Hello,

We are a young company supplying road-tunnel operators and works fire brigades. Two brigades have agreed to take our first machines, so we need something they can use on real incidents soon, then 40 a year. It is a radio-controlled tracked firefighting robot with a tilting mist fan, to drive smoke away, and a water cannon.

The fan should move at least 80,000 m³/h and carry 400 L/min of water as mist. The cannon should give 4,000 L/min and throw 50 m. Both must aim from level up to 40 degrees, and to either side. Water arrives through two 80 mm Storz couplings at no more than 1.4 MPa. We want an hour at full output without a stop.

On our carrier it may take up 2.8 m in length, 1.65 m in width and 2.6 m in height, and weigh 3,200 kg ready to work. It should travel at 4.5 km/h, climb 25 degrees, work from 10-degree ramps with fan and cannon together, and clear debris 150 mm high between its tracks.

It will stand near burning vehicles, in mud, grit and spray. The operator may be 300 m away and needs a picture from the machine. If the link drops or someone presses stop, it must halt and shut off its water. Electrics are 24 V, like our lorries. Guard the fan inlet to ISO 13857.

This is a premium product: reliability comes before price, but we can't carry waste. We assume you work with the usual shops and suppliers: foundries, machining, plastics forming and moulding, plate and tube work, welding, printing, forging, rubber, coating, hydraulics and electronics.

Regards

The designer's answer:

**What sets the loads**

The cannon pushes back harder than the fan. I size its water path for 80 L/s, above the 67 L/s asked. At about 43 m/s that gives 80 × 43 = 3.4 kN, so I design for 3.6 kN. The machine comes to an estimated 2.8 t, or 27.5 kN. Climbing 25 degrees takes 27.5 × sin 25° = 11.6 kN. Turning on the spot, with 1.37 m between the end rollers and a friction of 0.7, takes 27.5 × 0.7 × 1.37 / 4 = 6.6 kN m.

**Aiming with the tracks**

Fan and cannon share one tilting duct, and the robot steers to aim sideways. A turntable would also aim them, but two water lines and the fan's pressure oil would then have to cross a slewing joint as well. The tracks can turn the machine anyway.

I also weigh batteries against diesel. An hour at 103 kW needs about 690 kg of cells at 0.15 kWh/kg, plus some 100 kg of motors. Engine and fuel weigh about 450 kg. Batteries would bring the robot to 3.1 t, almost the limit, and recharging would take hours. Diesel wins, though it needs breathable air.

**Moving 25 m³ a second**

The bore decides the power. At 600 mm, 80,000 m³/h leaves at 79 m/s. That is 3.7 kPa, or 82 kW of air, and at 80% efficiency it needs 103 kW at the shaft: the whole engine. A 770 mm bore lets me aim for 90,000 m³/h, a margin for losses I can't predict. The air leaves at 54 m/s, and with losses the fan works against about 2.0 kPa. That is 50 kW of air, 63 kW at the shaft, or 232 N m at 2,600 rpm.

A 63 cm³ hydraulic motor inside the duct gives 250 N m at 27 MPa. It needs no shaft or belt across the tilt pivot.

The impeller has nine A356 blades, investment cast and heat treated to T6, in dovetails of a machined 6061 hub. At 360 blades a year a wax die suits their twisted shape. Five guide vanes hold the motor. A blade passes them at 5 × 2,600 / 60 = 217 Hz, below its estimated first mode of 290 to 340 Hz.

Housing, shoulder and inlet bell are spun from 2 mm sheet, which needs formers but no press tools. Casing and drums are rolled.

**Mist and jet from one supply**

Six stainless rings carry 354 nozzles of 1.3 L/min at 2.0 MPa, 460 L/min in all. Fed straight from 1.4 MPa they would give at most 385 L/min, so a hydraulic booster raises the pressure.

The monitor skips the booster. Both inlets meet in a welded stainless manifold, and a full-bore valve feeds a 76.1 × 3 pipe. The nozzle's throat is about 1,960 mm². I estimate 80 L/s from 1.55 MPa, hence 80 × √(1.4 / 1.55) = 76 L/s at the brief's limit. The pipe runs fast, at 21 m/s. I accept the loss to keep weight off the duct.

The nozzle's barrel and sleeve are turned aluminium, hard anodised to slide on each other. A self-locking actuator moves the sleeve 25 mm, from jet to spray.

**Holding the duct against the jet**

The monitor's axis lies 0.92 m above the pivot, so the jet gives 3.6 × 0.92 = 3.3 kN m. The fan's 1.6 kN of thrust at 0.47 m adds 0.8. Even if the duct's estimated 415 kg hung half a metre behind the pivot, further than it ever does, that would add 2.0 and make 6.1 kN m.

Two 50/28 cylinders pull 13.5 kN each at 10 MPa. Their shortest arm, at 45 degrees, is 0.37 m, which leaves 9.9 kN m. Lock valves hold the angle. The lugs turn on 35 mm pins in bronze bushes.

**Track pull and recoil**

Turning on a 25-degree slope is the hard case: with the tracks 1.19 m apart, one of them then needs 11.6 / 2 + 6.6 / 1.19 = 11.3 kN. The bought travel drives give 2,400 N m each. Nineteen teeth at 52.5 mm pitch make an effective radius of 159 mm, so each track pulls 15 kN. At 90 rpm they drive at 5.4 km/h.

In reverse, both strands at the idler carry that pull. The lower one rises at about 44 degrees, so the idler sees about 26 kN along its slide. Its spring is preloaded to 26.5 kN and at rated pull yields only to stones and shocks, over 22 mm.

Rollers and idler hubs are turned from C45 and run on sealed ball bearings behind cassette seals. Sprockets are laser cut from 25 mm plate and induction hardened.

**A plate hull and covers that need water**

The hull sides are 10 mm S355, each rising in one piece to carry pivot beam and cylinder foot. A tube frame would need closing panels as well. The floor is one folded plate. Laser cutting and welding suit 40 hulls a year; pivot eyes are bored after welding, so distortion doesn't misalign them.

Hood, nose and side shells are vacuum formed from 4 mm V0 polycarbonate. Injection tools of this size can't pay at 40 a year. Laminate would stand heat better, but lay-up is not among the trades offered. The sheet softens near 145 °C, so six flat sprays wet the covers whenever the supply is charged. A side shell's end screws are 1,320 mm apart, and over 60 K the sheet outgrows the steel by about 4 mm. Holes of 17 mm round 12 mm spacers allow 2.5 mm each way. Lamp pockets and small trim are sintered PA12.

**Sharing 104 kW**

Fan, booster and auxiliaries take about 76, 19 and 8 kW at the engine: 103 of its 104 kW. The controller therefore slows the fan while the tracks draw power. The fan has its own closed oil circuit; a proportional valve bank serves the rest.

**Lines, stopping, assembly and service**

Hoses and leads cross close to the tilt pivot, so tilting bends them without pulling. Stop button and radio receiver act on relays that cut fuel and valves. The track brakes close by spring, and the valves to cannon and mist shut without power.

The hull is welded and painted first. Wheels, drives and tracks follow, then manifold, power pack, tanks and electrics. The duct is built on a bench, lowered between its pivot cheeks and pinned; its hoses, the covers and the bumper come last. The fender stands 80 mm above the sprocket's tips, so a 67 mm thick track can be levered on with the idler drawn back. Belly plates give access to sump plug and mist strainer.

**Check against the brief**

- Air, 80,000 m³/h: calculated at 90,000; to be tested.
- Mist, 400 L/min: 460 by nozzle rating; to be tested.
- Cannon, 4,000 L/min at 1.4 MPa: calculated at about 4,560; to be tested, as is the 50 m throw.
- Aim: met, 0 to 45 degrees, and to either side by steering.
- Couplings and 24 V: met.
- One hour: the fuel suffices, as about 44 L above the outlet, at 27 L/h, last 1.6 h. Cooling over that hour is to be tested.
- Carrier space: met with the duct level, at 2.51 m long, 1.47 m wide and about 2.3 m high. At 45 degrees the duct's rear swings out about half a metre behind the couplings. It could trap whoever couples the hoses, so a latching stop button must go beside them, to be pressed first.
- Mass, 3,200 kg: met on the 2,800 kg estimate; weigh the first machine.
- Speed: met on calculation, 5.4 km/h.
- 25-degree climb: the pull suffices; grip and balance to be tested.
- 10-degree ramp: with the mass centre taken as 0.8 m up over the tracks' middle, 15 kN m hold the front down against 10 from jet and fan. To be tested. The front would lift near 20 degrees, so 15 is the working limit. About 2 kN m are left there, and a stop at 1 m/s² while backing downhill takes 2.8 × 1 × 0.8 = 2.2, so with the cannon on the tracks must only creep. Beyond 15 degrees a slope sensor in the hull must shut the cannon and hold the tracks until the cannon's valve has closed, which takes 6 s, and the test must show that 15 leaves enough margin.
- Debris: met across the hull's 900 mm width, with 175 mm under the lowest edges of its sides.
- Heat: to be tested, and only with charged hoses. This is the main weakness. Dry covers, also after a stop with the hoses charged, would soften beside a fire: the buyer must say whether losing them is acceptable, or they must become folded sheet metal in flatter shapes, with the antenna moved out from between them, at a cost to be worked out.
- Mud, grit and spray: to be tested.
- Radio and picture at 300 m: the receiver is rated for 1,000 m; to be tested in a tunnel.
- Stop and lost link: missed in part. Halting and shutting off cannon and mist are to be tested, but the cover sprays have no valve and run until the supply is closed. Their feeds need valves that shut without power, which leaves the covers dry after a stop.
- Inlet guard: met. Its slots are 20 mm wide and the blades about 190 mm behind, where 120 is asked. The mouth is open, with the blades 1.18 m inside, but its 770 mm let in head and shoulders. It needs a grille with openings of at most 120 mm, for which the standard asks 850 mm; the risk assessment must confirm that, the air test its drag, and the mist test how much water it catches.
- Price: not costed.

The blades' frequency is also only calculated, so the first rotor gets a tap test. The inlet guard's eight ribs excite the estimated 290 to 340 Hz at 2,175 to 2,550 rpm, where a slowed fan may run, so the blades' strain must be measured there too.

**Open mouth, rearing front, sprays that run on**

The model that follows has none of the changes asked for above. Those for ramp, couplings, mouth and stop hold up its release; the covers wait for the buyer's answer.

design.py (build123d, millimetres) builds the pieces and their assembly, and ends with product, the parts list, where each made piece names the folder of its shop programs. Its other words: bodies: what moves as one, the first standing still; joins: how the copies of a body hold; joints: a tree, each at 0 in the pose drawn; stops: copies that meet at the end of a range; loops: pins that close a linkage; couples: gears, screws, belts and cables; rolls: how it runs on the floor; springs: their two ends; cables: drawn only; order: each copy with the way it comes from, and how far; show: about six seconds of the product at work; along: threaded on before the wire is fixed; yearly: how many are made in a year; spec: the ratings, loads, sizes and flows of such a product; drives: what moves each axis; tools: tool points with their payload. Part 1 of 6:

FILE: design.py
"""Tracked smoke-clearing and firefighting robot: diesel-hydraulic, with a tilting mist fan and a water monitor."""
from collections import Counter
from contextlib import contextmanager
from functools import cache
from math import acos, asin, atan2, ceil, cos, degrees, hypot, pi, radians, sin, sqrt, tan

from build123d import *

# x points forward, y to the robot's left. The left side mirrors the right

# ---------------------------------------------------------------- sizes: bodywork
SKIN = 4
BONNET_ROWS = [  # inside of the hood: height, front, half width, corner radius
    (560, 1214, 712, 100), (640, 1209, 703, 100), (720, 1203, 692, 100), (800, 1196, 672, 100), (880, 1186, 644, 105),
    (960, 1166, 619, 165), (1040, 1134, 600, 240), (1120, 1088, 575, 285), (1200, 1030, 536, 300), (1280, 960, 490, 300)]
BONNET_SWEEP, BONNET_REAR, BROW_R = 11, -330, 45
HOOD_TOP = Location((0, 0, 1197), (0, 3, 0))  # the flat of the hood, inside
HOOD_RIM = Location((1200, 0, 695), (0, 17, 0))
HOOD_L = 1480
NOSE_GAP, NOSE_DRAFT, NOSE_REAR, NOSE_LOW, NOSE_HIGH = 1, 1.5, 925, 633, 868
NOSE_SEAM = [(-590, NOSE_HIGH + 4), (0, 722), (590, NOSE_HIGH + 4)]
NOSE_AT = Plane((NOSE_REAR, 0, 0), x_dir=(0, 1, 0), z_dir=(1, 0, 0)).location
SHELL_Y, SHELL_LOW, SHELL_BAND = 718, 612, 712
SHELL_ROWS = [  # inside of a side shell: station, height of the upper edge, its slope, fullness of flank and shoulder in %
    (-1150, 1260, 10, 60, 85), (-840, 1254, 10, 60, 85), (-530, 1238, 11, 60, 84), (-220, 1211, 15, 58, 80),
    (90, 1157, 22, 55, 72), (400, 1081, 28, 52, 66), (710, 980, 32, 52, 62), (1020, 874, 34, 54, 60)]
SHELL_RIM_X, SHELL_RIM_Y, SHELL_TOE, SHELL_OVER = -210, 545, 5.3, 12
SHELL_TAIL, SHELL_TAIL_R = [(-1104, 560), (-1072, 950), (-975, 1300)], 24
SHELL_FRONT = [(938, SHELL_LOW), (984, 900)]
SHELL_SCREWS, SHELL_SCREW_Z = (-980, -375, 340), 682
COVER_HOLE, SPACER_D = 17, 12  # the covers' screws clamp steel spacers, on which the sheet can grow by 2.5 each way
VENT_ROWS = [(22, 160, 630), (16, 152, 651), (8, 143, 672), (-4, 132, 693), (-22, 116, 714), (-52, 92, 735), (-110, 55, 756), (-220, -10, 777), (-330, -130, 798), (-440, -270, 819)]
VENT_W = 16
STRIP_X, STRIP_Z, STRIP_L, STRIP_H, STRIP_SKEW = 725, 678, 315, 34, 22
PANEL_X, PANEL_Z, PANEL_W, PANEL_H = -590, 1150, 300, 185
LAMP_WINDOW = [(860, 1062), (920, 1062), (975, 1060), (1020, 1056), (1055, 1046), (1085, 1024), (1110, 990), (1128, 948),
               (1108, 945), (1080, 943), (1045, 942), (1000, 942), (950, 942), (895, 944)]
LAMP_CORNERS = (0, 7, 13)
GILL, GILL_FLUTES = [(735, 1074), (858, 1074), (884, 965), (850, 965)], (988, 1021, 1054)
GRILLE_SIDE, GRILLE_LOW = [(325, 1100), (325, 1026, 80), (232, 932, 90)], 922
GRILLE_AT = Plane((1075, 0, 0), x_dir=(0, 1, 0), z_dir=(1, 0, 0)).location
GRILLE_SLOTS, GRILLE_SLOT = [(1066, 292), (1024, 266), (982, 222)], 32  # height and half length of each slot
ROUNDEL_Z, ROUNDEL_D, ROUNDEL_T = 815, 150, 3
HATCH_FROM, HATCH_TO, HATCH_W, HATCH_T = 80, 930, 720, 2
HATCH_OPENINGS, HATCH_OPENING = [(150, 390), (470, 875)], 295  # for air, and for the engine's fillers and filters
TANK_BAY = (-260, HATCH_FROM)  # behind the hatch the hood is notched, and leaves the tanks' tops open
HOOP_X = (110, 430, 830)
HOOP_SCREW_Y = 335
SIGNS = (-1, 1)
EDGE_BREAK, SCREW_HOLE = 0.3, 12  # the chamfer on cut edges that a hand meets; holes under the second size are covered by their screws

# ---------------------------------------------------------------- sizes: hull
HULL_Y, HULL_T, HULL_TOP, HULL_REAR, HULL_FRONT, BELLY = 440, 10, 606, -1090, 1110, 200
FIT_UP, LOOSE_FIT, LAND_W = 0.2, 1.5, 35  # gaps round pieces that are welded one inside the other: where they locate, and elsewhere on shells and box sections
FENDER_TOP = 642  # 80 over the sprocket's tips, for a track that is 67 thick over horn and lug
FLOOR_T, FENDER_T, FENDER_Y, DECK_T, LEDGE_W, LEDGE_T = 10, 8, 712, 8, 40, 12
HULL_RIBS, RIB_W = (-520, -190, 110, 520), 70  # one behind each outrigger
FLOOR_PATH = [(HULL_REAR + 10, HULL_TOP), (HULL_REAR + 10, 290), (-1000, BELLY + 10), (925, BELLY + 10), (HULL_FRONT - 10, 405), (HULL_FRONT - 10, HULL_TOP)]
REAR_WALL, FRONT_WALL, FLOOR_Z = FLOOR_PATH[0][0], FLOOR_PATH[-1][0], FLOOR_PATH[2][1] + FLOOR_T
DRAIN_X, DRAIN_Y, DRAIN_D, RELIEF_HOLE = (-925, -350, 310, 800), 340, 50, 60
DRAINS = [(x, side * DRAIN_Y) for x in DRAIN_X for side in SIGNS]
SUMP_PLUG, STRAINER, BELLY_OPENING, BELLY_T = (470, 0), (-775, -200), (200, 160), 6
BELLY_SCREWS = [(a * 112, b * 65) for a in SIGNS for b in SIGNS]
AIR_SLOT, AIR_PITCH, GLACIS_SLOTS, WALL_SLOTS = 30, 45, (17, 150), (9, 120)  # count and length of the slots for cooling air
BULKHEAD_X, BULKHEAD_LOW, BULKHEAD_T, CROSS_WALL_T = 865, 470, 2, 6
BULKHEAD_EDGE = [(700, 782), (662, 790), (636, 880), (607, 960), (588, 1040), (553, 1108), (500, 1143)]  # 8 inside the covers
BULKHEAD_BOLTS, BULKHEAD_LEAD = [(side * 295, z) for side in SIGNS for z in (620, 1000)], (515, 900)
EYE_T, SPRAY_TOWER, SPRAY_ARM = 20, (-400, 1092), 111
LANCE, LANCE_GRIP, TOWER_LANCE, BUMPER_LANCE = (10, 1.5), 12, (90, 30, 40, 105), 80  # the pipes that take the sprays out over the covers
TWIN_DIP, TWIN_SPLAY, NOSE_LEAN = 35, 15, 14  # the angles to which their nozzles are set
BEAM_X, BEAM_Z, BEAM = -650, 1065, 80
BRACE, BRACE_WALL, BRACE_RUN = 40, 4, 375  # a brace's axis meets beam and tower so far from their corner
TOWER_WINDOW = (270, 300, 40, -465, 830)
GRIP_X, GRIP_Z, GRIP_PITCH, GRIP_H, GRIP_T, GRIP_BOLTS = -480, 1252, 45, 40, 8, (1040, 1090)  # the clamp of the fan's oil hoses, and its bracket
TANK_DECK, PLATFORM, DECK_RIB = (-604, -258), (-1078, -760), (790, 40, 12)
DECK_SCREWS, DECK_SCREW_Y = (-1040, -790, -560, -300), 420
BUMPER_LOW, BUMPER_H, BUMPER_W, BUMPER_X, BUMPER_Y, BUMPER_LEG, BUMPER_R, BUMPER_SWEEP = 468, 160, 40, 1062, 700, 20, 120, 11
BUMPER_RUN = 70  # the straight that the bender clamps, between corner and bow
BUMPER_ARM_Y, BUMPER_ARM, BUMPER_PAD = 300, 80, (180, 120, 10)
BUMPER_Z = BUMPER_LOW + BUMPER_H / 2 - 10
BUMPER_BOLTS = [(a * 68, b * 35) for a in SIGNS for b in SIGNS]
REAR_BEAM = (60, 120)
TAB_T, TAB_W, CUSHION, WASHER_T = 4, 40, 2.5, 2
STAY_X, STAY_Y, STAY_W, STAY_T, STUD_BASE = -560, 540, 70, 5, 2
NOSE_SCREWS = {"side": (1010, 708), "front": (545, 672)}
HOOP_W, HOOP_T, HOOP_LEG, HOOP_BOLTS, HOOP_EAR = 50, 8, 740, (-670, -710), (40, 90)

# ---------------------------------------------------------------- sizes: running gear
TRACK_Y, TRACK_W, TRACK_PITCH, CARCASS, TREAD, HORN = 595, 250, 52.5, 25, 20, 22
SPROCKET, SPROCKET_R, TEETH, SPROCKET_T = (-830, 385), 150, 19, 25
IDLER, IDLER_R, IDLER_W, IDLER_HUB, IDLER_AXLE = (855, 395), 140, 25, 94, 35  # the loop round the wheels is 86 pitches long
IDLER_BOLTS, IDLER_BOSS, IDLER_FLANGE = (65, 6), 100, (156, 14)
ROLLER_R, ROLLER_W, ROLLER_AXLE, ROLLER_PITCH, FIRST_ROLLER = 65, 170, 30, 274, -700
ROLLER_BEARING, IDLER_BEARING, AXLE_SPIGOT, AXLE_WASHER_T = (72, 19), (72, 27), 20, 3  # outside diameter and width of 6306 and 3207
SEAL_BORE, SEAL_D, SEAL_W, WHEEL_NOSE, ROLLER_BOSS, END_PLAY = 42, 75, 10, 11, 90, 0.2  # a wheel runs on beyond each bearing by its nose, which holds the seal
ROLLER_Z = CARCASS + TREAD + ROLLER_R
ROLLERS = [*((FIRST_ROLLER + k * ROLLER_PITCH, ROLLER_Z) for k in range(6)), (0, SPROCKET[1] + SPROCKET_R - ROLLER_R)]
RAIL_T, RAIL_GAP = 10, 214
RAIL_IN, RAIL_OUT = TRACK_Y - RAIL_GAP / 2 - RAIL_T, TRACK_Y + RAIL_GAP / 2
IDLER_SPACER, SLIDE_PLAY = (60, 12), 1  # each rail runs between a spacer and a washer on the idler's axle
IDLER_END = RAIL_GAP / 2 + RAIL_T + SLIDE_PLAY
OUTRIGGER, OUTRIGGERS = 120, [(-520, 300), (-150, 300), (130, 300), (520, 245)]
DRIVE_PILOT, DRIVE_BOLTS, HUB_PILOT, HUB_BOLTS = 165, (96, 9), 190, (107.5, 9)
# The spring gives 679 N/mm: 26.5 kN of preload, over the 25.5 kN that the rated pull puts on the idler in reverse, and 41 kN (570 MPa) at the stop, where 37 of track come slack
RECOIL, SPRING_X, SPRING_L, SPRING_D, SPRING_WIRE, SPRING_COILS, SPRING_FREE = 22, 265, 360, 160, 32, 7.5, 399
TAKE_UP, DRAW_BACK, ABUTMENT_X, ABUTMENT_T, ABUTMENT_H = 30, 50, 125, 25, 100  # the nuts at the abutment move the caged spring and the idler so far forward and back
GUIDE_BAR, GUIDE_TUBE = (20, 12), (88.9, 8)
YOKE_T, YOKE_H, YOKE_ARM_Y = 20, 170, 60
PILOT_PLAY = 0.6  # of a laser-cut hole on its pilot
COVER_T, COVER_SCREWS = 3, [(-564, 486), (-107, 482), (375, 478), (807, 474), (-564, 160), (236, 160), (698, 160)]
COVER_Y = TRACK_Y + TRACK_W / 2 + 8  # the cover stands outside the track's width, so that the band passes behind it when a kerb or the recoil moves it in
COVER_BOSS_H = COVER_Y - RAIL_OUT - RAIL_T

# ---------------------------------------------------------------- sizes: fan, along its axis from the mouth, with x down and y to the left
PIVOT, TILT, TILT_RANGE, RISE, REACH = (-680, 1190), 29, (0, 45), 472, 1148
DUCT = Location((PIVOT[0], 0, PIVOT[1]), (0, 90 - TILT, 0)) * Pos(-RISE, 0, REACH)
BORE_R, CASING_T, CASING_REAR, WALL = 385, 3, -1330, 2
DRUM_R, DRUM_REAR, SHOULDER, WAIST, WAIST_T, LIFT_R = 420, -600, -655, -678, 15, 450
HOUSING_R, HOUSING_FRONT, HOUSING_CORNER, FLARE, RIM_R, RIM_S, RIM_D, BELL = 465, -701, 68, 22, 518, -1462, 38, 60
WEEP_D, WEEP_EDGE = 8, 12  # a hole underneath, just ahead of the rim, drains the housing's double wall
RING_T, MIST_RINGS, MIST_W, MIST_H, MIST_WALL, NOZZLES = 8, 6, 30, 50, 5, 59
MIST_REAR = -RING_T - MIST_RINGS * MIST_H
MIST_STATIONS = [-RING_T - MIST_H * (k + 0.5) for k in range(MIST_RINGS)]
HEADER, HEADER_WALL, HEADER_R, HEADER_ANGLE, HEADER_ROOM, HEADER_SPAN = (56, 34), 5, 367, 40, 9, (-880, -18)
BASE_W, BASE_T, BASE_END, MIST_STUB, MIST_INLET = 68, 6, 12, (21.3, 2.6, 26), -845
CORE_R, CORE_T, CORE_SPAN, MOTOR_PLATE_T, VANES, VANE_SPAN = 145, 3, (-1185, -860), 15, 5, (-1168, -890)  # so few vanes that a blade passes them well under its natural frequency
MOTOR_BOLTS = [(a * 57, b * 57) for a in SIGNS for b in SIGNS]  # SAE C four-bolt face, 127 pilot
PORT_S, PORT_X, OIL_PIPE, OIL_WALL, OIL_DROOP, DRAIN_S, CONDUIT = -960, 40, 25, 3, 15, -1030, 25
DRUM_PLUG = (-134, -190, 32)  # angle, station and size of its hole
HUB_FRONT, HUB_L, HUB_BOSS, FAN_SHAFT, BLADES = -1200, 70, 150, 35, 9
HUB_WASHER_D, HUB_WASHER_T = 60, 12
ROOT_R, ROOT_W, ROOT_NECK, ROOT_T, ROOT_FLANK, ROOT_PLAY, ROOT_PINCH = 100, 54, 28, 26, 142, 0.3, 0.3  # the dovetail of a blade
BLADE_CLAMP_T, BLADE_SCREW_R, BALANCE_R = 15, 126, 130
# radius, chord, pitch, thickness and camber: 90,000 m3/h against 2020 Pa at 2600 rpm, for 232 N m
BLADE_ROWS = [(147, 104, 73, 30, 5), (205, 122, 63, 17, 7), (265, 130, 53, 12, 7), (322, 130, 45, 9, 6), (378, 126, 38, 7, 5)]
LUG_Y, LUG_T, LUG_SPAN, CHEEK_T, PIN_D, BUSH_D = 220, 20, 130, 12, 35, 43
FORK, SHIM_T = 28, 3  # a lug is lowered in with 3.5 to spare on each side, which shims then take up
RAM_Y, RAM_FOOT, RAM_HEAD, EYE_W, TRUNNION_D, TRUNNION_PIN, TRUNNION_L = 490, (-250, 1222), (-125, WAIST), 28, 40, 25, 75
APRON_R, APRON_T, APRON_SPAN, APRON_HALF, APRON_CORNER, BOSS_H = 438, 4, (-530, 170), 42, 40, 18
APRON_SCREWS = [(angle, s) for angle in (-24, 24) for s in (-470, -60)]
APRON_HOLES = [(side * (37 - 5.5 * row), -260 + 70 * k + 35 * (row % 2)) for side in SIGNS for row in range(5) for k in range(6) if (row, k) not in ((2, 3), (3, 2))]
LAMP_BOSSES, CAMERA_BOSSES = (-1190, -870), (-450, -330)
GUARD_T, GUARD_SLOT, GUARD_WEB, GUARD_SPOKE, GUARD_SPOKES, GUARD_SPLITS = 5, 20, 4, 10, 8, (100, 220)  # beyond each of the last radii the spokes are doubled
GUARD_RIB, GUARD_HUB = (35, 12, 5), (60.3, 5)  # a rib's depth at hub and rim, and its thickness

# ---------------------------------------------------------------- sizes: monitor
MONITOR_R, MONITOR_ANGLE = 585, -140
MONITOR = DUCT * Rot(0, 0, MONITOR_ANGLE) * Pos(MONITOR_R, 0, 0)
PIPE_D, PIPE_WALL, UNION_L, UNION_D, SOCKET = 76.1, 3, 115, 102, 30
UNIONS, EXPANDER, EXPANDER_L = (-1365, -955), -430, 150
POSTS, POST_W, POST_T, POST_FRAMES = (-1025, -568), 54, 4, (-1003, -572)
NOZZLE_S, BARREL_D, NOZZLE_L, SLEEVE_S, SLEEVE_L, SLEEVE_TRAVEL = -305, 92, 270, -248, 245, 25
HOSE_D, HOSE_END_L, ELBOW_TURN, HOSE_CLAMPS = 86, 80, 70, [(132, -1195, 16), (75, -960, -5)]  # angle, station and slant of the clamps on the housing
ACTUATOR_X, ACTUATOR_PINS = -98, (-500, -45)

# ---------------------------------------------------------------- sizes: engine bay, water and electrics
CRANK = Pos(60, 0, 470)
ENGINE_FEET, FOOT_Y, FOOT_Z, MOUNT_H = (150, 590), 350, -70, 45
RADIATOR_X, RADIATOR_Z, SHROUD_Y, RADIATOR_H = 945, 460, 270, 570
BRACKET_W, BRACKET_T, BRACKET_HOLE = 140, 10, 50
TANK_X, TANK_Y, TANK_W, TANK_T, TANK_LIP, TANK_FOOT = -565, 190, 360, 3, 5, 35
FUEL_L, FUEL_H, FUEL_NECK, FUEL_SENDER, FUEL_PORTS = 270, 540, (150, -20), (50, -120), [(-60, 60), (60, 200)]
OIL_L, OIL_H, OIL_NECK, OIL_SENSOR, OIL_RETURN, OIL_OUTLET = 580, 560, (247, 65), (100, 370), (-60, 60), (80, 75)  # 100 L of oil stay 31 s at the pumps' 194 L/min
TANK_BAFFLE, TANK_DRAIN, SENSOR_BOSS, SPIGOT_L = (440, -10), (DRAIN_X[1] - TANK_X, DRAIN_Y - TANK_Y), (35, 14), 20
CLEAN_OUT, CLEAN_OUT_AT, CLEAN_OUT_RIM, CLEAN_OUT_T = (140, 230), (110, 215), 30, (12, 2.5, 5)  # thickness of ring, squeezed gasket and cover
TANK_BRACKET = (-25, 75, 120, 230)  # its web's place, its flange, its depth and its reach from the hull's side
MANIFOLD, MANIFOLD_WALL, MANIFOLD_L, MANIFOLD_X, MANIFOLD_Z, INLET_Y, RISER_Y, BRANCH_Y, RELIEF_Y = 120, 10, 580, -980, 400, 190, 230, -200, 0
PIPE_THREADS, G_PITCH, G_L = {"G3": 87.9, "G2 1/2": 75.2, "G1 1/2": 47.8, "G1 1/4": 41.9}, 2.309, 24  # ISO 228, 11 threads an inch
NIPPLES = {  # thread, bore and length
    "Inlet nipple": ("G3", 76, 105), "Riser": ("G3", 76, 45), "Elbow nipple": ("G3", 70, 45), "Branch nipple": ("G1 1/2", 38, 60), "Mist inlet": ("G1 1/4", 32, 140),
    "Relief pipe": ("G1 1/2", 38, 155), "Return spigot": ("G1 1/2", 38, 45), "Suction spigot": ("G2 1/2", 63, 45)}
RELIEF_OUTLET = (40, 28)  # the seat of the relief's pipe: below the valve's axis, and along it
RELIEF_X = MANIFOLD_X + MANIFOLD / 2 + NIPPLES["Branch nipple"][2] + RELIEF_OUTLET[1]
MANIFOLD_BOLTS = [(a * y, 0) for a in SIGNS for y in (90, 280)]
BOOSTER_X, BOOSTER_Y = -560, 70
BOOSTER_BOLTS = [(a * 90, b * 105) for a in SIGNS for b in SIGNS]
BANK, BANK_BOLTS = (-880, -150), [(a * 60, b * 200) for a in SIGNS for b in SIGNS]
FILTER, FILTER_BOLTS, FILTER_INLET = (-850, TANK_Y + OIL_RETURN[0]), [(-68, 0), (68, 0)], 110
TAIL_X, TAIL_H, TAIL_T, TAIL_BOLTS = -1076, 210, 2, [(-1052, y) for y in (-330, 0, 365)]
ISOLATOR, ISOLATOR_BOLTS = (-300, 140), [(-42, 0), (42, 0)]
BATTERY, BATTERY_X, BATTERY_Y = (278, 175, 190), -590, 560
STRAP_BOLT, STRAP_T, TRAY_T, PAD_T = BATTERY[0] + 30, 3, 8, 4
STRAP_BOLTS = [(way * STRAP_BOLT, 0) for way in SIGNS]
FUSES, CLEANER, CABINET = (100, -560), (330, 560), (-690, -560)
FUSE_BOLTS, CLEANER_BOLTS, CABINET_BOLTS = [(-115, 0), (115, 0)], [(a * 110, b * 95) for a in SIGNS for b in SIGNS], [(a * 215, b * 60) for a in SIGNS for b in SIGNS]
BOARD, BOARD_AT, BOARD_T = (200, 150), (75, 0, 16), 1.6
PLUGS = {"J1": (70, -64), "J2": (45, 58), "J3": (-20, -66), "J4": (-62, 66), "J5": (24, -66), "J6": (-62, -66), "J7": (-91, -30), "J8": (-91, 30), "J9": (-20, 66)}
BOARD_HOLES = [(x, y) for x in (-93, 0, 93) for y in (-68, 0, 68) if x or y]
SILENCER_Y, SILENCER_Z, SILENCER_D, SILENCER_SPAN, SILENCER_T, LINING_T = 445, 168, 170, (378, 848), 1.5, 15
EXHAUST_D, EXHAUST_WALL, EXHAUST_R, TAIL_RISE, TAIL_L, TAIL_SLASH = 63.5, 2, 100, 35, 175, 20  # 10 kPa of back pressure at full power
CLAMP_SCREW_Y, CLAMP_FOOT, CLAMP_FOOT_T, STRIP_T = [SILENCER_Y + way * 45 for way in SIGNS], 12, 8, 6
EXHAUST_X = SILENCER_SPAN[0] - 15 - EXHAUST_R
EXHAUST_HOLE, EXHAUST_COLLAR, SHIELD, SHIELD_T = 140, (114.3, 2, 25), (240, 150, 25, EXHAUST_X + 15, SILENCER_Y), 2
SHIELD_SCREWS = [(EXHAUST_X + a * 85, SILENCER_Y + b * 50) for a in SIGNS for b in SIGNS]
HEADLAMP, POCKET_X, POCKET_Z = (515, 1008), 935, (945, 1075)
TOGGLES = [(-105, 52), (-72, 52), (-39, 52), (-105, 0), (-72, 0), (-105, -52), (-72, -52)]
KEY_AT, DISPLAY_AT, STOP_AT, PANEL_T = (28, -42), (75, 40), (92, -42), 3
HANDSET, HANDSET_AWAY = Pos(722, -285, SKIN + HATCH_T) * Rot(0, 0, 20), 600

# ---------------------------------------------------------------- bill of pieces, places and order of assembly
STEEL, SHEET, INOX, ALU, PLASTIC = "structural steel S355", "steel DC01", "stainless steel 304", "aluminium 6061-T6", "PC V0"
RED, GREY, BLACK, DARK, SLATE = "#d8321c paint", "#59636d paint", "#1b1c1e paint", "#35383b paint", "#667088 paint"
X, Y, Z = Vector(1, 0, 0), Vector(0, 1, 0), Vector(0, 0, 1)
SIDES = {-1: "right", 1: "left"}
LOW = (Align.CENTER, Align.CENTER, Align.MIN)
HIGH = (Align.CENTER, Align.CENTER, Align.MAX)
CUT = Mode.SUBTRACT
PIECES, PLACES, BODIES, JOINS, STEPS = {}, {}, {"frame": []}, [], [[]]


def listed(name, **entry):
    def enter(maker):
        PIECES[name], PLACES[name] = entry, []
        return cache(maker)
    return enter


def made(name, material, finish, **more):
    return listed(name, folder=name.lower().replace(" ", "_"), material=material, finish=finish, **more)


def bought(name, sold_as, finish, grams, **more):
    return listed(name, bought=sold_as, finish=finish, grams=grams, **more)


def rounded(vector):
    return [round(v, 5) + 0 for v in Vector(vector)]


def point(at, *local):
    return (at * Pos(*local)).position


def heading(at, *local):
    return point(at, *local) - at.position


def facing(origin, normal, x_dir=None):
    return Plane(origin, x_dir=x_dir, z_dir=normal).location


def upright(y):
    """For a plate that is drawn in x and z, and whose thickness runs from y toward the right."""
    return Plane.XZ.offset(-y).location


def across(x):
    """For a plate that is drawn in y and z, and whose thickness runs forward from x."""
    return Plane.YZ.offset(x).location


def flank(side, y, thickness):
    """An upright plate on that side, with its inner face at y."""
    return upright(y + thickness if side > 0 else -y)


def copy(name, at, body="frame", **joins):
    PLACES[name].append(at)
    new = f"{name}-{len(PLACES[name])}"
    BODIES.setdefault(body, []).append(new)
    for kind, others in joins.items():
        JOINS.extend([new, other, kind] for other in ([others] if isinstance(others, str) else others))
    return new


def step(copies, way=None, travel=0, then=(), **how):
    """Seen from their place outward, the copies travel that way, and then make the further moves."""
    if then:
        how["path"] = [rounded(move) for move in (Vector(way).normalized() * travel, *then)]
    elif travel:
        how.update({"from": rounded(way), "travel": travel})
    STEPS[-1].append({"put": list(copies), **how})


def put_all(name, places, travel=70, way=None, body="frame", then=(), **joins):
    """Copies in one step. They come along their own z unless a way is given."""
    new = [copy(name, at, body, **joins) for at in places]
    step(new, way or heading(places[0], 0, 0, 1), travel, then)
    return new


def put(name, at, travel=0, way=None, body="frame", **more):
    return put_all(name, [at], travel, way, body, **more)[0]


@contextmanager
def group(name, way=None, travel=0, **how):
    STEPS.append([])
    yield
    steps = STEPS.pop()
    STEPS[-1].append({"group": name, "steps": steps})
    step(["@" + name], way, travel, **how)


def ring_of(radius, count, start=0):
    return [(radius * cos(radians(start + 360 * k / count)), radius * sin(radians(start + 360 * k / count))) for k in range(count)]


def thread(male, d, pitch, z0, z1):
    return {"male": male, "d": d, "pitch": pitch, "from": [0, 0, z0], "to": [0, 0, z1]}


def tapped(d, spots, z, depth):
    """The threads of a bought unit, from z along its own z."""
    pitch = {4: 0.7, 5: 0.8, 6: 1, 8: 1.25, 10: 1.5, 12: 1.75, 16: 2}[d]
    return [{"male": False, "d": d, "pitch": pitch, "from": [x, y, z], "to": [x, y, z + depth]} for x, y in spots]


# ---------------------------------------------------------------- features that many pieces share
def outline(corners):
    """A face through corners (x, y) or (x, y, radius)."""
    spots, bends = [Vector(c[0], c[1]) for c in corners], []
    for corner, before, here, after in zip(corners, spots[-1:] + spots, spots, spots[1:] + spots[:1]):
        if len(corner) > 2:
            a, b = (before - here).normalized(), (after - here).normalized()
            half = acos(a.dot(b)) / 2
            run = corner[2] / tan(half)
            bends.append((here + a * run, here + (a + b).normalized() * (corner[2] / sin(half) - corner[2]), here + b * run))
        else:
            bends.append((here,))
    edges = []
    for bend, following in zip(bends, bends[1:] + bends[:1]):
        if len(bend) > 1:
            edges.append(Edge.make_three_point_arc(*bend))
        edges.append(Edge.make_line(bend[-1], following[0]))
    face = Face(Wire(edges))
    return face if face.normal_at().Z > 0 else -face


def holes(d, spots):
    return [Pos(*spot) * Face(Wire.make_circle(d / 2)) for spot in spots]


def plate(thickness, shape, *cutouts):
    """A flat piece on z = 0."""
    with BuildPart(mode=Mode.PRIVATE) as part:
        with BuildSketch():
            add(shape)
            for cutout in cutouts:
                add(cutout, mode=CUT)
        extrude(amount=thickness)
    return part.part


def turned(profile):
    """A body of revolution about z, through corners (radius, z)."""
    with BuildPart(mode=Mode.PRIVATE) as part:
        revolve(Plane.XZ * outline(profile), Axis.Z)
    return part.part


def disc(d):
    return Face(Wire.make_circle(d / 2))


def oblong(length, width, radius, x=0, y=0):
    a, b = length / 2, width / 2
    return outline([(x - a, y - b, radius), (x + a, y - b, radius), (x + a, y + b, radius), (x - a, y + b, radius)])


def slot(length, width, x=0, y=0):
    with BuildSketch(mode=Mode.PRIVATE) as sketch:
        with Locations((x, y)):
            SlotOverall(length, width)
    return sketch.face()


def rod(d, start, end):
    run = Vector(end) - Vector(start)
    return Solid.make_cylinder(d / 2, run.length, Plane(start, z_dir=run))


def block(x0, x1, y0, y1, z0, z1, radius=0):
    solid = Solid.make_box(x1 - x0, y1 - y0, z1 - z0, Plane((x0, y0, z0)))
    return solid.fillet(radius, solid.edges()) if radius else solid


def prism(plane, face, start, end):
    return Solid.extrude(plane.offset(start) * face, plane.z_dir * (end - start))


def hit(shape, start, way):
    """Where a line from start first meets the shape, and the normal there."""
    return min(shape.find_intersection_points(Axis(start, way)), key=lambda found: (found[0] - Vector(start)).length)


def strip(path, thickness, radius):
    """The edge view of a folded sheet: one face runs along path, the metal lies to its left, and radius is inside the bends."""
    ways = [(Vector(b) - Vector(a)).normalized() for a, b in zip(path, path[1:])]
    near, far = [], []
    for corner, a, b in zip(path, [ways[0], *ways], [*ways, ways[-1]]):
        other = Vector(corner) + Z.cross(a + b) * (thickness / (1 + a.dot(b)))
        turn = a.cross(b).Z
        radii = ((), ()) if abs(turn) < 1e-9 else ((radius + thickness,), (radius,)) if turn > 0 else ((radius,), (radius + thickness,))
        near.append((*corner, *radii[0]))
        far.append((other.X, other.Y, *radii[1]))
    return outline(near + far[::-1])


def folded(path, thickness, width, *cutters):
    """A sheet that is folded along y, with its path drawn in x and z."""
    with BuildPart(mode=Mode.PRIVATE) as part:
        extrude(Plane.XZ * strip(path, thickness, 1.5 * thickness if thickness < 6 else 2.5 * thickness), width / 2, both=True)
        for cutter in cutters:
            add(cutter, mode=CUT)
    return part.part


def deburred(sheet, thickness):
    """A plate, flat or formed, with its cut edges broken on both sides."""
    with BuildPart(mode=Mode.PRIVATE) as part:
        add(sheet)
        skins = [face for face in part.faces() if 2 * face.area > 1.2 * thickness * sum(wire.length for wire in face.wires())]
        borders = Counter(edge for face in skins for wire in face.wires() if wire.length > pi * SCREW_HOLE for edge in wire.edges())
        chamfer([edge for edge, count in borders.items() if count == 1], EDGE_BREAK)
    return part.part


def pierced(body, *cutters):
    with BuildPart(mode=Mode.PRIVATE) as part:
        add(body)
        add(list(cutters), mode=CUT)
    return part.part


def bores(d, spots, z0, z1):
    return [rod(d, (x, y, z0), (x, y, z1)) for x, y in spots]


def drilled(d, depth, tap=None, tap_depth=0):
    """A blind hole from z = 0 downward, with the drill's point."""
    mouth = [(tap / 2, 0), (tap / 2, -tap_depth), (d / 2, -tap_depth)] if tap else [(d / 2, 0)]
    return turned([(0, 0), *mouth, (d / 2, -depth), (0, -depth - d / 2 * tan(radians(31)))])


def tube(d, wall, length):
    return plate(length, disc(d), disc(d - 2 * wall))


def box_section(width, height, wall):
    return oblong(width, height, 2 * wall) - oblong(width - 2 * wall, height - 2 * wall, wall)


def elbow(d, wall, first, radius, angle, last):
    """A tube that starts along z and bends toward x."""
    with BuildPart(mode=Mode.PRIVATE) as part:
        with BuildLine(Plane.XZ):
            Line((0, 0), (0, first))
            JernArc((0, first), (0, 1), radius, -angle)
            PolarLine((radius * (1 - cos(radians(angle))), first + radius * sin(radians(angle))), last, 90 - angle)
        sweep(disc(d) - disc(d - 2 * wall))
    return part.part


def hexagon(flats, z0, z1):
    return prism(Plane.XY, outline(ring_of(flats / sqrt(3), 6)), z0, z1)


def nipple(name):
    size, bore, length = NIPPLES[name]
    r, neck = PIPE_THREADS[size] / 2, length - G_L
    return turned([(bore / 2, 0), (r + 1, 0), (r + 1, neck - 6), (r - 1.8, neck - 6), (r - 1.8, neck), (r, neck), (r, length - 1.8), (r - 1.8, length), (bore / 2, length)])


def nipple_thread(name):
    size, _, length = NIPPLES[name]
    return [thread(True, PIPE_THREADS[size], G_PITCH, length, length - G_L)]


def socket(name, *profile):
    """A fitting that screws onto that nipple, whose end is z = 0."""
    size, bore, _ = NIPPLES[name]
    return turned([(bore / 2, 0), (PIPE_THREADS[size] / 2, 0), (PIPE_THREADS[size] / 2, -20), *profile, (bore / 2, profile[-1][1])])


def socket_thread(size):
    return [thread(False, PIPE_THREADS[size], G_PITCH, -20, 0)]


# ---------------------------------------------------------------- standard parts
HEADS = {  # across the head, and its height
    "Bolt": ("ISO4017", {8: (13, 5.3), 10: (16, 6.4), 12: (18, 7.5)}), "Cap screw": ("ISO4762", {3: (5.5, 3), 4: (7, 4), 6: (10, 6), 10: (16, 10), 12: (18, 12)}),
    "Button screw": ("ISO7380", {6: (10.5, 3.3), 8: (14, 4.4)}), "Nut": ("ISO4032", {8: (13, 6.8), 10: (16, 8.4), 20: (30, 18)}), "Lock nut": ("ISO7040", {8: (13, 9.2)})}
STANDARD = {}


def standard(kind, d, length=0):
    size = f"M{d}x{length}" if length else f"M{d}"
    name = f"{kind} {size}"
    if name not in STANDARD:
        STANDARD[name], PIECES[name], PLACES[name] = (kind, d, length), {"bought": f"{HEADS[kind][0]} {size}"}, []
    return name


@cache
def make_standard(name):
    kind, d, length = STANDARD[name]
    width, height = HEADS[kind][1][d]
    with BuildPart() as part:
        if kind in ("Bolt", "Nut"):
            extrude(outline(ring_of(width / sqrt(3), 6)), height, dir=Z)
        elif kind == "Lock nut":
            extrude(outline(ring_of(width / sqrt(3), 6)), 0.74 * height, dir=Z)
            Cylinder(0.45 * width, height, align=LOW)
        else:
            crown = [(width / 2, height)] if kind == "Cap screw" else [(width / 2, 0.15 * height), (0.45 * width, 0.4 * height), (0.35 * width, 0.75 * height), (0.22 * width, height)]
            add(turned([(0, 0), (width / 2, 0), *crown, (0, height)]))
            extrude(Pos(0, 0, height) * outline(ring_of((0.46 if kind == "Cap screw" else 0.35) * d, 6)), 0.55 * height, dir=-Z, mode=CUT)
        if length:
            Cylinder(d / 2, length, align=HIGH)
        else:
            Cylinder(d / 2, height, align=LOW, mode=CUT)
    return part.part


def screws(kind, d, length, at, spots=((0, 0),), body="frame", travel=0, then=()):
    """Screws, or nuts if the length is 0, that bear on the plane z = 0 of at."""
    return put_all(standard(kind, d, length), [at * Pos(*spot) for spot in spots], travel or (length + 2 if length else 1.5 * d), body=body, then=then)


# ---------------------------------------------------------------- bodywork
def bonnet_plan(z, front, half, corner, grow, draft):
    front, half, corner, sweep, lean = front + grow, half + grow, corner + grow, radians(BONNET_SWEEP), radians(draft)
    y1 = half - corner * (1 - sin(sweep))
    x1 = front - y1 * tan(sweep / 2)
    x0, y0 = x1 - corner * (cos(sweep) - sin(lean)), half - corner * (1 - cos(lean))
    rear = y0 + (x0 - BONNET_REAR) * tan(lean)
    with BuildSketch(Plane.XY.offset(z), mode=Mode.PRIVATE) as plan:
        with BuildLine():
            Polyline((x0, y0), (BONNET_REAR, rear), (BONNET_REAR, -rear), (x0, -y0))
            RadiusArc((x0, -y0), (x1, -y1), -corner)
            ThreePointArc((x1, -y1), (front, 0), (x1, y1))
            RadiusArc((x1, y1), (x0, y0), -corner)
        make_face()
    return plan.sketch


@cache
def bonnet(grow=0, draft=0):
    """The solid form under hood and nose, grown all round."""
    with BuildPart(mode=Mode.PRIVATE) as form:
        loft([bonnet_plan(*row, grow, draft) for row in BONNET_ROWS])
        split(bisect_by=Plane(HOOD_TOP).offset(grow), keep=Keep.BOTTOM)
        if not draft:
            fillet(form.faces().sort_by(Axis.Z)[-1].edges().sort_by(Axis.X)[1:], BROW_R + grow)
    return form.part.solid()


def bonnet_skin(form):
    return [f for f in form.faces() if f.center().X > BONNET_REAR + 1 and f.center().Z > BONNET_ROWS[0][0] + 1]


def in_rim_plane(spots, corners, radius):
    flat = [point(HOOD_RIM.inverse(), *spot) for spot in spots]
    return outline([(p.X, p.Y, radius) if k in corners else (p.X, p.Y) for k, p in enumerate(flat)])


@cache
def hood_windows():
    """Grille, headlamp, tank, vent, service and exhaust openings, as seen square to the hood's rim."""
    slots = [[hit(bonnet(SKIN), (2000, way * reach * (k / 4 - 1), z + way * GRILLE_SLOT / 2), -X)[0] for way in SIGNS for k in range(9)] for z, reach in GRILLE_SLOTS]
    lamp = [hit(bonnet(), (x, -2000, z), Y)[0] for x, z in LAMP_WINDOW]
    in_top = [[point(HOOD_TOP, x, side * HATCH_OPENING, 0) for x, side in ((a, -1), (b, -1), (b, 1), (a, 1))] for a, b in (TANK_BAY, *HATCH_OPENINGS)]
    exhaust = point(HOOD_RIM.inverse() * HOOD_TOP, EXHAUST_X, SILENCER_Y, 0)
    lamps = [in_rim_plane([(p.X, side * p.Y, p.Z) for p in lamp], LAMP_CORNERS, 6) for side in SIGNS]
    return [*(in_rim_plane(spots, (0, 8, 9, 17), 6) for spots in slots), *lamps, *(in_rim_plane(spots, range(4), 30) for spots in in_top), *holes(EXHAUST_HOLE, [(exhaust.X, exhaust.Y)])]


@cache
def bonnet_layer(thickness):
    return Solid.thicken(Shell(bonnet_skin(bonnet())), thickness)


@cache
def hood_blank():
    with BuildPart(mode=Mode.PRIVATE) as part:
        add(HOOD_RIM.inverse() * bonnet_layer(SKIN))
        split(bisect_by=Plane.XY)
        split(bisect_by=Plane.YZ.offset(-HOOD_L))
    return part.part


HATCH_SCREWS = [(x, side * HOOP_SCREW_Y) for x in HOOP_X for side in SIGNS]
CLAMP_SCREWS = [(x, y) for x in HOOP_X[1:] for y in CLAMP_SCREW_Y]


@made("Hood", PLASTIC, GREY)
def make_hood():
    with BuildPart() as part:
        add(hood_blank())
        extrude(hood_windows(), 600, dir=Z, mode=CUT)
        for cutter in bores(COVER_HOLE, HATCH_SCREWS, -5, 10) + bores(25, CLAMP_SCREWS, -5, 10) + bores(10, SHIELD_SCREWS, -5, 10):
            add(HOOD_RIM.inverse() * HOOD_TOP * cutter, mode=CUT)
    return part.part


def nose_form():
    return bonnet(SKIN + NOSE_GAP, NOSE_DRAFT)


@cache
def nose_blank():
    with BuildPart(mode=Mode.PRIVATE) as part:
        add(NOSE_AT.inverse() * Solid.thicken(Shell([f for f in bonnet_skin(nose_form()) if f.normal_at().Z < 0.9]), SKIN))
        split(bisect_by=Plane.XY)
        split(bisect_by=Plane.XZ.offset(-NOSE_LOW), keep=Keep.BOTTOM)
        split(bisect_by=Plane.XZ.offset(-NOSE_HIGH))
    return part.part


def nose_notch():
    left, tip, right = NOSE_SEAM
    return outline([left, (*tip, 60), right, (right[0], right[1] + 200), (left[0], left[1] + 200)])


@cache
def nose_seat(kind, side):
    """Where a screw passes the nose: on its inner face, with z outward and y up."""
    along, z = NOSE_SCREWS[kind]
    spot, normal = hit(nose_form(), (along, side * 2000, z), -side * Y) if kind == "side" else hit(nose_form(), (2000, side * along, z), -X)
    return facing(spot, normal, Z.cross(normal))


@made("Nose", PLASTIC, GREY)
def make_nose():
    with BuildPart() as part:
        add(nose_blank())
        extrude(nose_notch(), 400, dir=Z, mode=CUT)
        for seat in (nose_seat(kind, side) for kind in NOSE_SCREWS for side in SIGNS):
            add(NOSE_AT.inverse() * seat * rod(COVER_HOLE, (0, 0, -5), (0, 0, 10)), mode=CUT)
    return part.part


def shell_section(x, top, slope, flank_full, shoulder_full):
    edge = SHELL_RIM_Y + (x - SHELL_RIM_X) * tan(radians(SHELL_TOE)) - SHELL_OVER
    reach, foot = (SHELL_Y - edge) * shoulder_full / 100, SHELL_TAIL[0][1] + 10
    with BuildSketch(Plane.YZ.offset(x), mode=Mode.PRIVATE) as section:
        with BuildLine():
            Polyline((-edge, top), (-edge, foot), (-SHELL_Y, foot), (-SHELL_Y, SHELL_BAND))
            Bezier((-SHELL_Y, SHELL_BAND), (-SHELL_Y, SHELL_BAND + (top - SHELL_BAND) * flank_full / 100),
                   (-edge - reach, top - reach * tan(radians(slope))), (-edge, top))
        make_face()
    return section.sketch


@cache
def shell_form():
    """The solid form under the right side shell."""
    with BuildPart(mode=Mode.PRIVATE) as form:
        loft([shell_section(*row) for row in SHELL_ROWS])
        with BuildSketch(Plane.XZ):
            with BuildLine():
                ThreePointArc(*SHELL_TAIL)
                Polyline(SHELL_TAIL[2], (-1300, SHELL_TAIL[2][1]), (-1300, SHELL_TAIL[0][1]), SHELL_TAIL[0])
            make_face()
        extrude(amount=800, mode=CUT)
        tail = form.faces().sort_by(Axis.X)[0]
        fillet(tail.edges().filter_by(lambda e: e.center().Z > SHELL_LOW and e.center().Y < -SHELL_RIM_Y), SHELL_TAIL_R)
    return form.part.solid()


def shell_at(side):
    toe = radians(SHELL_TOE)
    return facing((SHELL_RIM_X, side * SHELL_RIM_Y, 0), (-sin(toe), side * cos(toe), 0), (-side * cos(toe), -sin(toe), 0))


@cache
def shell_blank():
    skin = [f for f in shell_form().faces() if f.normal_at().Y < 0.5 and f.normal_at().Z > -0.9 and f.normal_at().X < 0.9]
    with BuildPart(mode=Mode.PRIVATE) as part:
        add(shell_at(-1).inverse() * Solid.thicken(Shell(skin), SKIN))
        split(bisect_by=Plane.XY)
        split(bisect_by=Plane.XZ.offset(-SHELL_LOW), keep=Keep.BOTTOM)
    return part.part


def along_shell(x, y=SHELL_Y):
    return point(shell_at(-1).inverse(), x, -y, 0).X


def raked(length, height, skew):
    """The lamp strip's face, whose lower edge lies skew ahead of the upper one."""
    return outline([(a * length / 2 - b * skew / 2, b * height / 2, 6) for a, b in ((-1, -1), (1, -1), (1, 1), (-1, 1))])


def shell_windows(panel):
    """Vent slots, the seat of the lamp strip and, on the right, the opening behind the switch panel."""
    vents = [slot(b - a, VENT_W, along_shell((a + b) / 2), z) for a, b, z in VENT_ROWS]
    strip = Pos(along_shell(STRIP_X), STRIP_Z) * raked(STRIP_L, STRIP_H, STRIP_SKEW)
    return [*vents, strip, *([oblong(PANEL_W - 36, 116, 8, along_shell(PANEL_X, 640), PANEL_Z)] if panel else [])]


def shell_front():
    (x0, z0), (x1, z1) = SHELL_FRONT
    a, b = along_shell(x0), along_shell(x1, 660)
    return outline([(a - 40, z0 - 20), (a - 40, z0, 8), (a, z0, 20), (b, z1), (b + 150, z1), (b + 150, z0 - 20)])


def side_shell(panel):
    with BuildPart(mode=Mode.PRIVATE) as part:
        add(shell_blank())
        extrude([shell_front(), *shell_windows(panel)], 400, dir=Z, mode=CUT)
        for x in SHELL_SCREWS:
            add(shell_at(-1).inverse() * rod(COVER_HOLE, (x, 5 - SHELL_Y, SHELL_SCREW_Z), (x, -10 - SHELL_Y, SHELL_SCREW_Z)), mode=CUT)
    return part.part


@made("Right shell", PLASTIC, RED)
def make_right_shell():
    return side_shell(panel=True)


@made("Left shell", PLASTIC, RED)
def make_left_shell():
    with BuildPart() as part:
        add(side_shell(panel=False).mirror(Plane.YZ))
    return part.part


BOND = 0.2  # bond line of the trim


def grille_frame():
    return outline([*((-y, *rest) for y, *rest in GRILLE_SIDE[::-1]), *GRILLE_SIDE, (0, GRILLE_LOW, 600)])


def grille_slots():
    return [slot(2 * reach, GRILLE_SLOT, 0, z) for z, reach in GRILLE_SLOTS]


@cache
def grille_blank():
    size = grille_frame().bounding_box()
    with BuildPart(mode=Mode.PRIVATE) as part:
        add(GRILLE_AT * block(size.min.X - BOND, size.max.X + BOND, size.min.Y - BOND, size.max.Y + BOND, 0, 200))
        add(bonnet_layer(2 * SKIN + BOND), mode=Mode.INTERSECT)
        add(bonnet(1), mode=CUT)
        add(bonnet_layer(SKIN + BOND), mode=CUT)
    return GRILLE_AT.inverse() * part.part


@made("Grille", PLASTIC, GREY)
def make_grille():
    with BuildPart() as part:
        add(grille_blank())
        extrude(grille_frame(), 200, dir=Z, mode=Mode.INTERSECT)
        extrude(grille_slots(), 200, dir=Z, mode=CUT)
    return part.part


@made("Left lamp pocket", "PA12", "black plastic")
def make_left_lamp_pocket():
    low, high = POCKET_Z
    room = outline([(405, low, 8), (760, low), (760, high), (455, high, 25)])
    walls = outline([(400, low - 3, 11), (770, low - 3), (770, high + 3), (453, high + 3, 28)])
    with BuildPart() as part:
        add(block(845, 1170, 395, 720, low - 14, high + 10))
        add(bonnet(-4), mode=CUT)
        add(prism(Plane.YZ, walls, POCKET_X - 4, 1170))
        add(bonnet(-BOND), mode=Mode.INTERSECT)
        add(prism(Plane.YZ, room, POCKET_X, 1300), mode=CUT)
        add(rod(11, (POCKET_X - 10, *HEADLAMP), (POCKET_X + 5, *HEADLAMP)), mode=CUT)
        for z in GILL_FLUTES:  # the gill's ribs run on to the lamp
            add(block(858, POCKET_X - 8, 400, 800, z - 12, z + 12) - bonnet(-2), mode=CUT)
        add(block(POCKET_X - 1, 1060, 430, 452, HEADLAMP[1] - 2, HEADLAMP[1] + 2))
    return part.part


@made("Right lamp pocket", "PA12", "black plastic")
def make_right_lamp_pocket():
    with BuildPart() as part:
        add(make_left_lamp_pocket().mirror(Plane.XZ))
    return part.part

@made("Right gill", "PA12", GREY)
def make_right_gill():
    """The ribbed tail of the headlamp's pocket."""
    frame = outline([(*corner, 6) for corner in GILL])
    inner = Face(frame.outer_wire().offset_2d(-7))
    with BuildPart() as part:
        add(prism(Plane.XZ, frame, 500, 700))
        add(bonnet(SKIN + 8), mode=Mode.INTERSECT)
        add(bonnet(1), mode=CUT)
        add(bonnet_layer(SKIN + BOND), mode=CUT)
        for z in GILL_FLUTES:
            add((prism(Plane.XZ, inner, 500, 700) & block(600, 1000, -800, -400, z - 12, z + 12)) - bonnet(SKIN + 4.5), mode=CUT)
    return part.part


@made("Left gill", "PA12", GREY)
def make_left_gill():
    with BuildPart() as part:
        add(make_right_gill().mirror(Plane.XZ))
    return part.part


@made("Roundel", "PA12", GREY)
def make_roundel():
    """The plain round boss under the grille. It is bonded on, as the hood would not draw from its tool with it"""
    with BuildPart() as part:
        add(rod(ROUNDEL_D, (1150, 0, ROUNDEL_Z), (1250, 0, ROUNDEL_Z)))
        add(bonnet(SKIN + BOND + ROUNDEL_T), mode=Mode.INTERSECT)
        add(bonnet(1), mode=CUT)
        add(bonnet_layer(SKIN + BOND / 2), mode=CUT)
    return part.part


@made("Hatch", "aluminium 5052-H32", "#7c8691 paint")
def make_hatch():
    half = HATCH_W / 2
    shape = outline([(HATCH_FROM, -half, 20), (HATCH_TO - 45, -half, 40), (HATCH_TO + 20, 0, 1200), (HATCH_TO - 45, half, 40), (HATCH_FROM, half, 20)])
    vents = [slot(52, 14, 185 + 68 * k + 34 * (row % 2), -275 + 50 * row) for row in range(12) for k in range(3)]
    return plate(HATCH_T, shape, *vents, *holes(9, HATCH_SCREWS))


@cache
def panel_at():
    """The face of the switch panel, with x forward."""
    spot, normal = hit(shell_form(), (PANEL_X, -2000, PANEL_Z), Y)
    return facing(spot + normal * (SKIN + PANEL_T + 1.5), normal, Z.cross(normal))


@made("Switch panel", "PA12", "white paint")
def make_switch_panel():
    with BuildPart() as part:
        extrude(oblong(PANEL_W, PANEL_H, 10), 40, dir=-Z)
        add(Pos(0, 0, SKIN + 2 * BOND) * panel_at().inverse() * shell_form(), mode=CUT)
        add(prism(Plane.XY, oblong(PANEL_W - 30, PANEL_H - 36, 8), -50, -PANEL_T), mode=CUT)
        extrude([*holes(12.4, [*TOGGLES, KEY_AT]), *holes(22.4, [STOP_AT]), oblong(72.4, 42.4, 2, *DISPLAY_AT)], 10, dir=-Z, mode=CUT)
    return part.part


@bought("Toggle switch", "sealed toggle switch 24 V 10 A with boot, M12 bush", "black rubber", 25, threads=[{"male": True, "d": 12, "pitch": 0.75, "from": [0, 0, 0], "to": [0, 0, -12]}])
def make_toggle_switch():
    return turned([(0, -24), (5, -24), (5, -12), (6, -12), (6, 0), (10, 0), (10, 5), (5, 9), (3.5, 24, 2), (0, 24)])


@bought("Switch nut", "panel nut M12 x 0.75", "steel", 2, threads=[{"male": False, "d": 12, "pitch": 0.75, "from": [0, 0, 0], "to": [0, 0, 3]}])
def make_switch_nut():
    return plate(3, outline(ring_of(8.6, 6)), disc(12))


@bought("Stop button", "emergency stop button 22 mm, two NC contacts, 24 V 6 A", "#c01818 plastic", 60, threads=[{"male": True, "d": 22, "pitch": 1, "from": [0, 0, 0], "to": [0, 0, -14]}])
def make_stop_button():
    return turned([(0, -40), (10, -40), (10, -14), (11, -14), (11, 0), (24, 0), (24, 3), (12, 3), (12, 16), (20, 16), (20, 28, 8), (0, 30)])


@bought("Stop nut", "panel nut M22 x 1", "black plastic", 4, threads=[{"male": False, "d": 22, "pitch": 1, "from": [0, 0, 0], "to": [0, 0, 5]}])
def make_stop_nut():
    return plate(5, outline(ring_of(16, 6)), disc(22))


@bought("Display", "CAN engine display 24 V 2 W, with eight switch inputs and adhesive gasket", "#8d989c plastic", 120)
def make_display():
    with BuildPart() as part:
        extrude(oblong(88, 56, 4), 4, dir=Z)
        extrude(oblong(72, 42, 2), 22, dir=-Z)
        add(prism(Plane.XY, oblong(70, 38, 2), 3, 5), mode=CUT)
    return part.part


@bought("Lamp strip", "LED marker strip 24 V 9 W, nine lenses, with adhesive flange", "chrome", 220)
def make_lamp_strip():
    with BuildPart() as part:
        extrude(oblong(STRIP_L + STRIP_SKEW + 16, STRIP_H + 16, 8), 14, dir=-Z)
        extrude(slot(STRIP_L - STRIP_SKEW, STRIP_H - 4), 1, dir=Z)
        with GridLocations(31, 0, 9, 1):
            Cone(13, 7, 6, align=LOW)
    return part.part


@bought("Headlamp", "round LED headlamp 24 V 20 W, M10 stud", "chrome", 450, threads=[{"male": True, "d": 10, "pitch": 1.5, "from": [0, 0, 0], "to": [0, 0, -20]}])
def make_headlamp():
    return turned([(0, -20), (5, -20), (5, 0), (24, 0), (44, 28), (44, 46, 2), (37, 46), (37, 41), (22, 41), (16, 49, 10), (0, 51)])


REMOTE = "radio remote control handset with 5.8 GHz video receiver, screen, guard frame and strap"


@bought("Handset", REMOTE, "#1d2740 plastic", 2300)
def make_handset():
    with BuildPart() as part:
        add(block(-140, 140, -75, 75, 0, 85, 8))
        for x in (-140, 128):
            add(prism(Plane.YZ, oblong(160, 160, 22, 0, 80) - oblong(120, 50, 12, 0, 115), x, x + 12))
        for x in (-60, 60):
            add(Pos(x, 0, 84) * turned([(0, 0), (24, 0), (9, 22), (9, 32), (15, 36), (15, 58, 6), (0, 58)]))
        add([rod(11, (way * x, -70, z), (way * x, -86, z)) for way in SIGNS for x in (30, 55) for z in (20, 42, 64)])
        add([rod(44, (way * 97, -70, 42), (way * 97, -79, 42)) for way in SIGNS] + [rod(32, (0, -30, 84), (0, -30, 138))])
        add(block(-48, 48, 22, 66, 83, 86), mode=CUT)  # screen
        add(rod(5, (-130, -20, 50), (-185, -20, 50)))
        add(rod(5, (-183, -20, 46), (-183, -20, 230)))
    return part.part


@bought("Handset bar", REMOTE, "#e6d84a plastic", 60)
def make_handset_bar():
    return block(-128, 128, -6, 6, -9, 9, 3)


@bought("Handset stop", REMOTE, "#c01818 plastic", 20)
def make_handset_stop():
    return turned([(0, 0), (9, 0), (9, 10), (17, 10), (17, 22, 6), (0, 23)])


STRAP_RUN = [  # the strap's middle from one end of the handset to the other, and the way that its width lies
    ((640, -430, 1192), (1, 0.3, 0)), ((650, -520, 1185), (1, 0.2, 0)), ((660, -590, 1150), (1, 0.1, 0)), ((668, -645, 1060), (1, 0, 0)),
    ((680, -690, 975), (0.7, -0.7, 0)), ((730, -715, 925), (0.3, -1, 0)), ((800, -718, 905), (0, -1, 0)), ((870, -705, 930), (0.3, 1, 0)),
    ((905, -668, 1000), (0.7, 0.7, 0)), ((915, -620, 1080), (1, 0.3, 0)), ((912, -565, 1145), (1, 0.2, 0)), ((900, -480, 1178), (1, 0.2, 0)), ((885, -375, 1182), (1, 0.3, 0))]
STRAP_W = 36


@bought("Handset strap", REMOTE, "black fabric", 60, material="fabric")
def make_handset_strap():
    at = HOOD_TOP * HANDSET
    ends = [(point(at, x, -80, 30), heading(at, 1, 0, 0)) for x in (-134, 134)]
    run = [ends[0], *((Vector(p), Vector(w)) for p, w in STRAP_RUN), ends[1]]
    sections, last = [], run[0][1]
    for k, (spot, width) in enumerate(run):
        ahead = heading(at, 0, -1, 0) if k == 0 else heading(at, 0, 1, 0) if k == len(run) - 1 else (run[k + 1][0] - run[k - 1][0]).normalized()
        width = (width - ahead * width.dot(ahead)).normalized()
        last = width if width.dot(last) > 0 else -width
        sections.append(Plane(spot, x_dir=last, z_dir=ahead) * Wire.make_rect(STRAP_W, 2))
    return Solid.make_loft(sections)


# ---------------------------------------------------------------- hull
def hoop_at(x):
    return HOOD_TOP * Pos(x, 0, 0)


def in_side_view(spot):
    return spot.X, spot.Z


HOOP_HOLES = [in_side_view(point(hoop_at(x), 0, 0, z)) for x in HOOP_X for z in HOOP_BOLTS]


@made("Hull side", STEEL, BLACK)
def make_hull_side():
    x, z = OUTRIGGERS[-1]
    half = OUTRIGGER / 2 + 10
    lobe = [(x - half - 40, BELLY), (x - half, z - half), (x + half, z - half), (x + half + 40, BELLY)]  # so that the low outrigger is welded all round
    x, z = RAM_FOOT
    shape = outline([(HULL_REAR, FENDER_TOP), (HULL_REAR, 286), (-1004, BELLY), *lobe, (930, BELLY), (HULL_FRONT, 400), (HULL_FRONT, FENDER_TOP), (-50, FENDER_TOP, 40),
                     (x + 32, z + 40, 36), (x - 36, z + 40, 36), (x - 75, BEAM_Z + 50, 40), (BEAM_X - 60, BEAM_Z + 50, 20), (-887, FENDER_TOP, 40)])
    return plate(HULL_T, shape, oblong(*TOWER_WINDOW), *holes(228, [SPROCKET]), *holes(36, ROLLERS[-1:]), *holes(TRUNNION_D + 0.4, [RAM_FOOT]), *holes(10, HOOP_HOLES), *holes(8, [SPRAY_TOWER]),
                 *holes(9, [(GRIP_X, z) for z in GRIP_BOLTS]))


def floor_panel(k):
    """The middle of the floor's outer face after its corner k, with x along the path and z into the hull."""
    a, b = (Vector(x, 0, z) for x, z in FLOOR_PATH[k:k + 2])
    return facing((a + b) / 2, (b - a).cross(Y), b - a)


def floor_sheet():
    rear = [rod(d, (REAR_WALL - 5, y, MANIFOLD_Z), (REAR_WALL + 15, y, MANIFOLD_Z)) for d, ys in ((94, (-INLET_Y, INLET_Y)), (11, [y for y, _ in MANIFOLD_BOLTS])) for y in ys]
    front = [rod(10, (FRONT_WALL - 15, side * BUMPER_ARM_Y + y, BUMPER_Z + z), (FRONT_WALL + 5, side * BUMPER_ARM_Y + y, BUMPER_Z + z)) for side in SIGNS for y, z in BUMPER_BOLTS]
    air = [prism(Plane(floor_panel(k)), slot(length, AIR_SLOT, 0, AIR_PITCH * (n - count // 2)), -5, FLOOR_T + 5) for k, (count, length) in ((3, GLACIS_SLOTS), (4, WALL_SLOTS)) for n in range(count)]
    belly = [*holes(10, around((BOOSTER_X, BOOSTER_Y), BOOSTER_BOLTS)), *holes(DRAIN_D, DRAINS), *holes(RELIEF_HOLE, [(RELIEF_X, RELIEF_Y)])]
    for spot in (SUMP_PLUG, STRAINER):
        belly += [oblong(*BELLY_OPENING, 30, *spot), *holes(8, around(spot, BELLY_SCREWS))]
    return folded(FLOOR_PATH, FLOOR_T, 2 * HULL_Y, *rear, *front, *air, *(prism(Plane.XY, cutout, BELLY, FLOOR_Z + 5) for cutout in belly))


@made("Floor", STEEL, BLACK)
def make_floor():
    return deburred(floor_sheet(), FLOOR_T)


@made("Belly plate", STEEL, BLACK)
def make_belly_plate():
    return plate(BELLY_T, oblong(BELLY_OPENING[0] + 56, BELLY_OPENING[1] + 30, 20), *holes(9, BELLY_SCREWS))


@made("Towing eye", STEEL, BLACK)
def make_towing_eye():
    """For a 4.75 t shackle: to winch the robot out, and to lash it down together with the bumper's arms."""
    return plate(EYE_T, outline([(-55, 0), (55, 0), (36, 88, 34), (-36, 88, 34)]), *holes(32, [(0, 50)]))


@made("Cross wall", STEEL, BLACK)
def make_cross_wall():
    """Under the bulkhead. Water runs off through its lower corners."""
    half = [(HULL_Y - 25, FLOOR_Z), (HULL_Y, FLOOR_Z + 25), (HULL_Y, BULKHEAD_LOW - 2)]
    return plate(CROSS_WALL_T, outline(half + [(-y, z) for y, z in half[::-1]]))


@made("Bulkhead", SHEET, BLACK)
def make_bulkhead():
    """It keeps the cooler's hot air out of the engine bay. The engine's fan blows that air out through the grille, the slit behind the bumper and the hull's slots."""
    half = [(SHROUD_Y + 2, RADIATOR_Z + RADIATOR_H + 2), (SHROUD_Y + 2, BULKHEAD_LOW), (HULL_Y - 2, BULKHEAD_LOW), (HULL_Y - 2, FENDER_TOP + 2), (BULKHEAD_EDGE[0][0], FENDER_TOP + 2), *BULKHEAD_EDGE]
    leads = [(side * BULKHEAD_LEAD[0], BULKHEAD_LEAD[1]) for side in SIGNS]
    return plate(BULKHEAD_T, outline(half + [(-y, z) for y, z in half[::-1]]), *holes(9, BULKHEAD_BOLTS), *holes(12, leads))
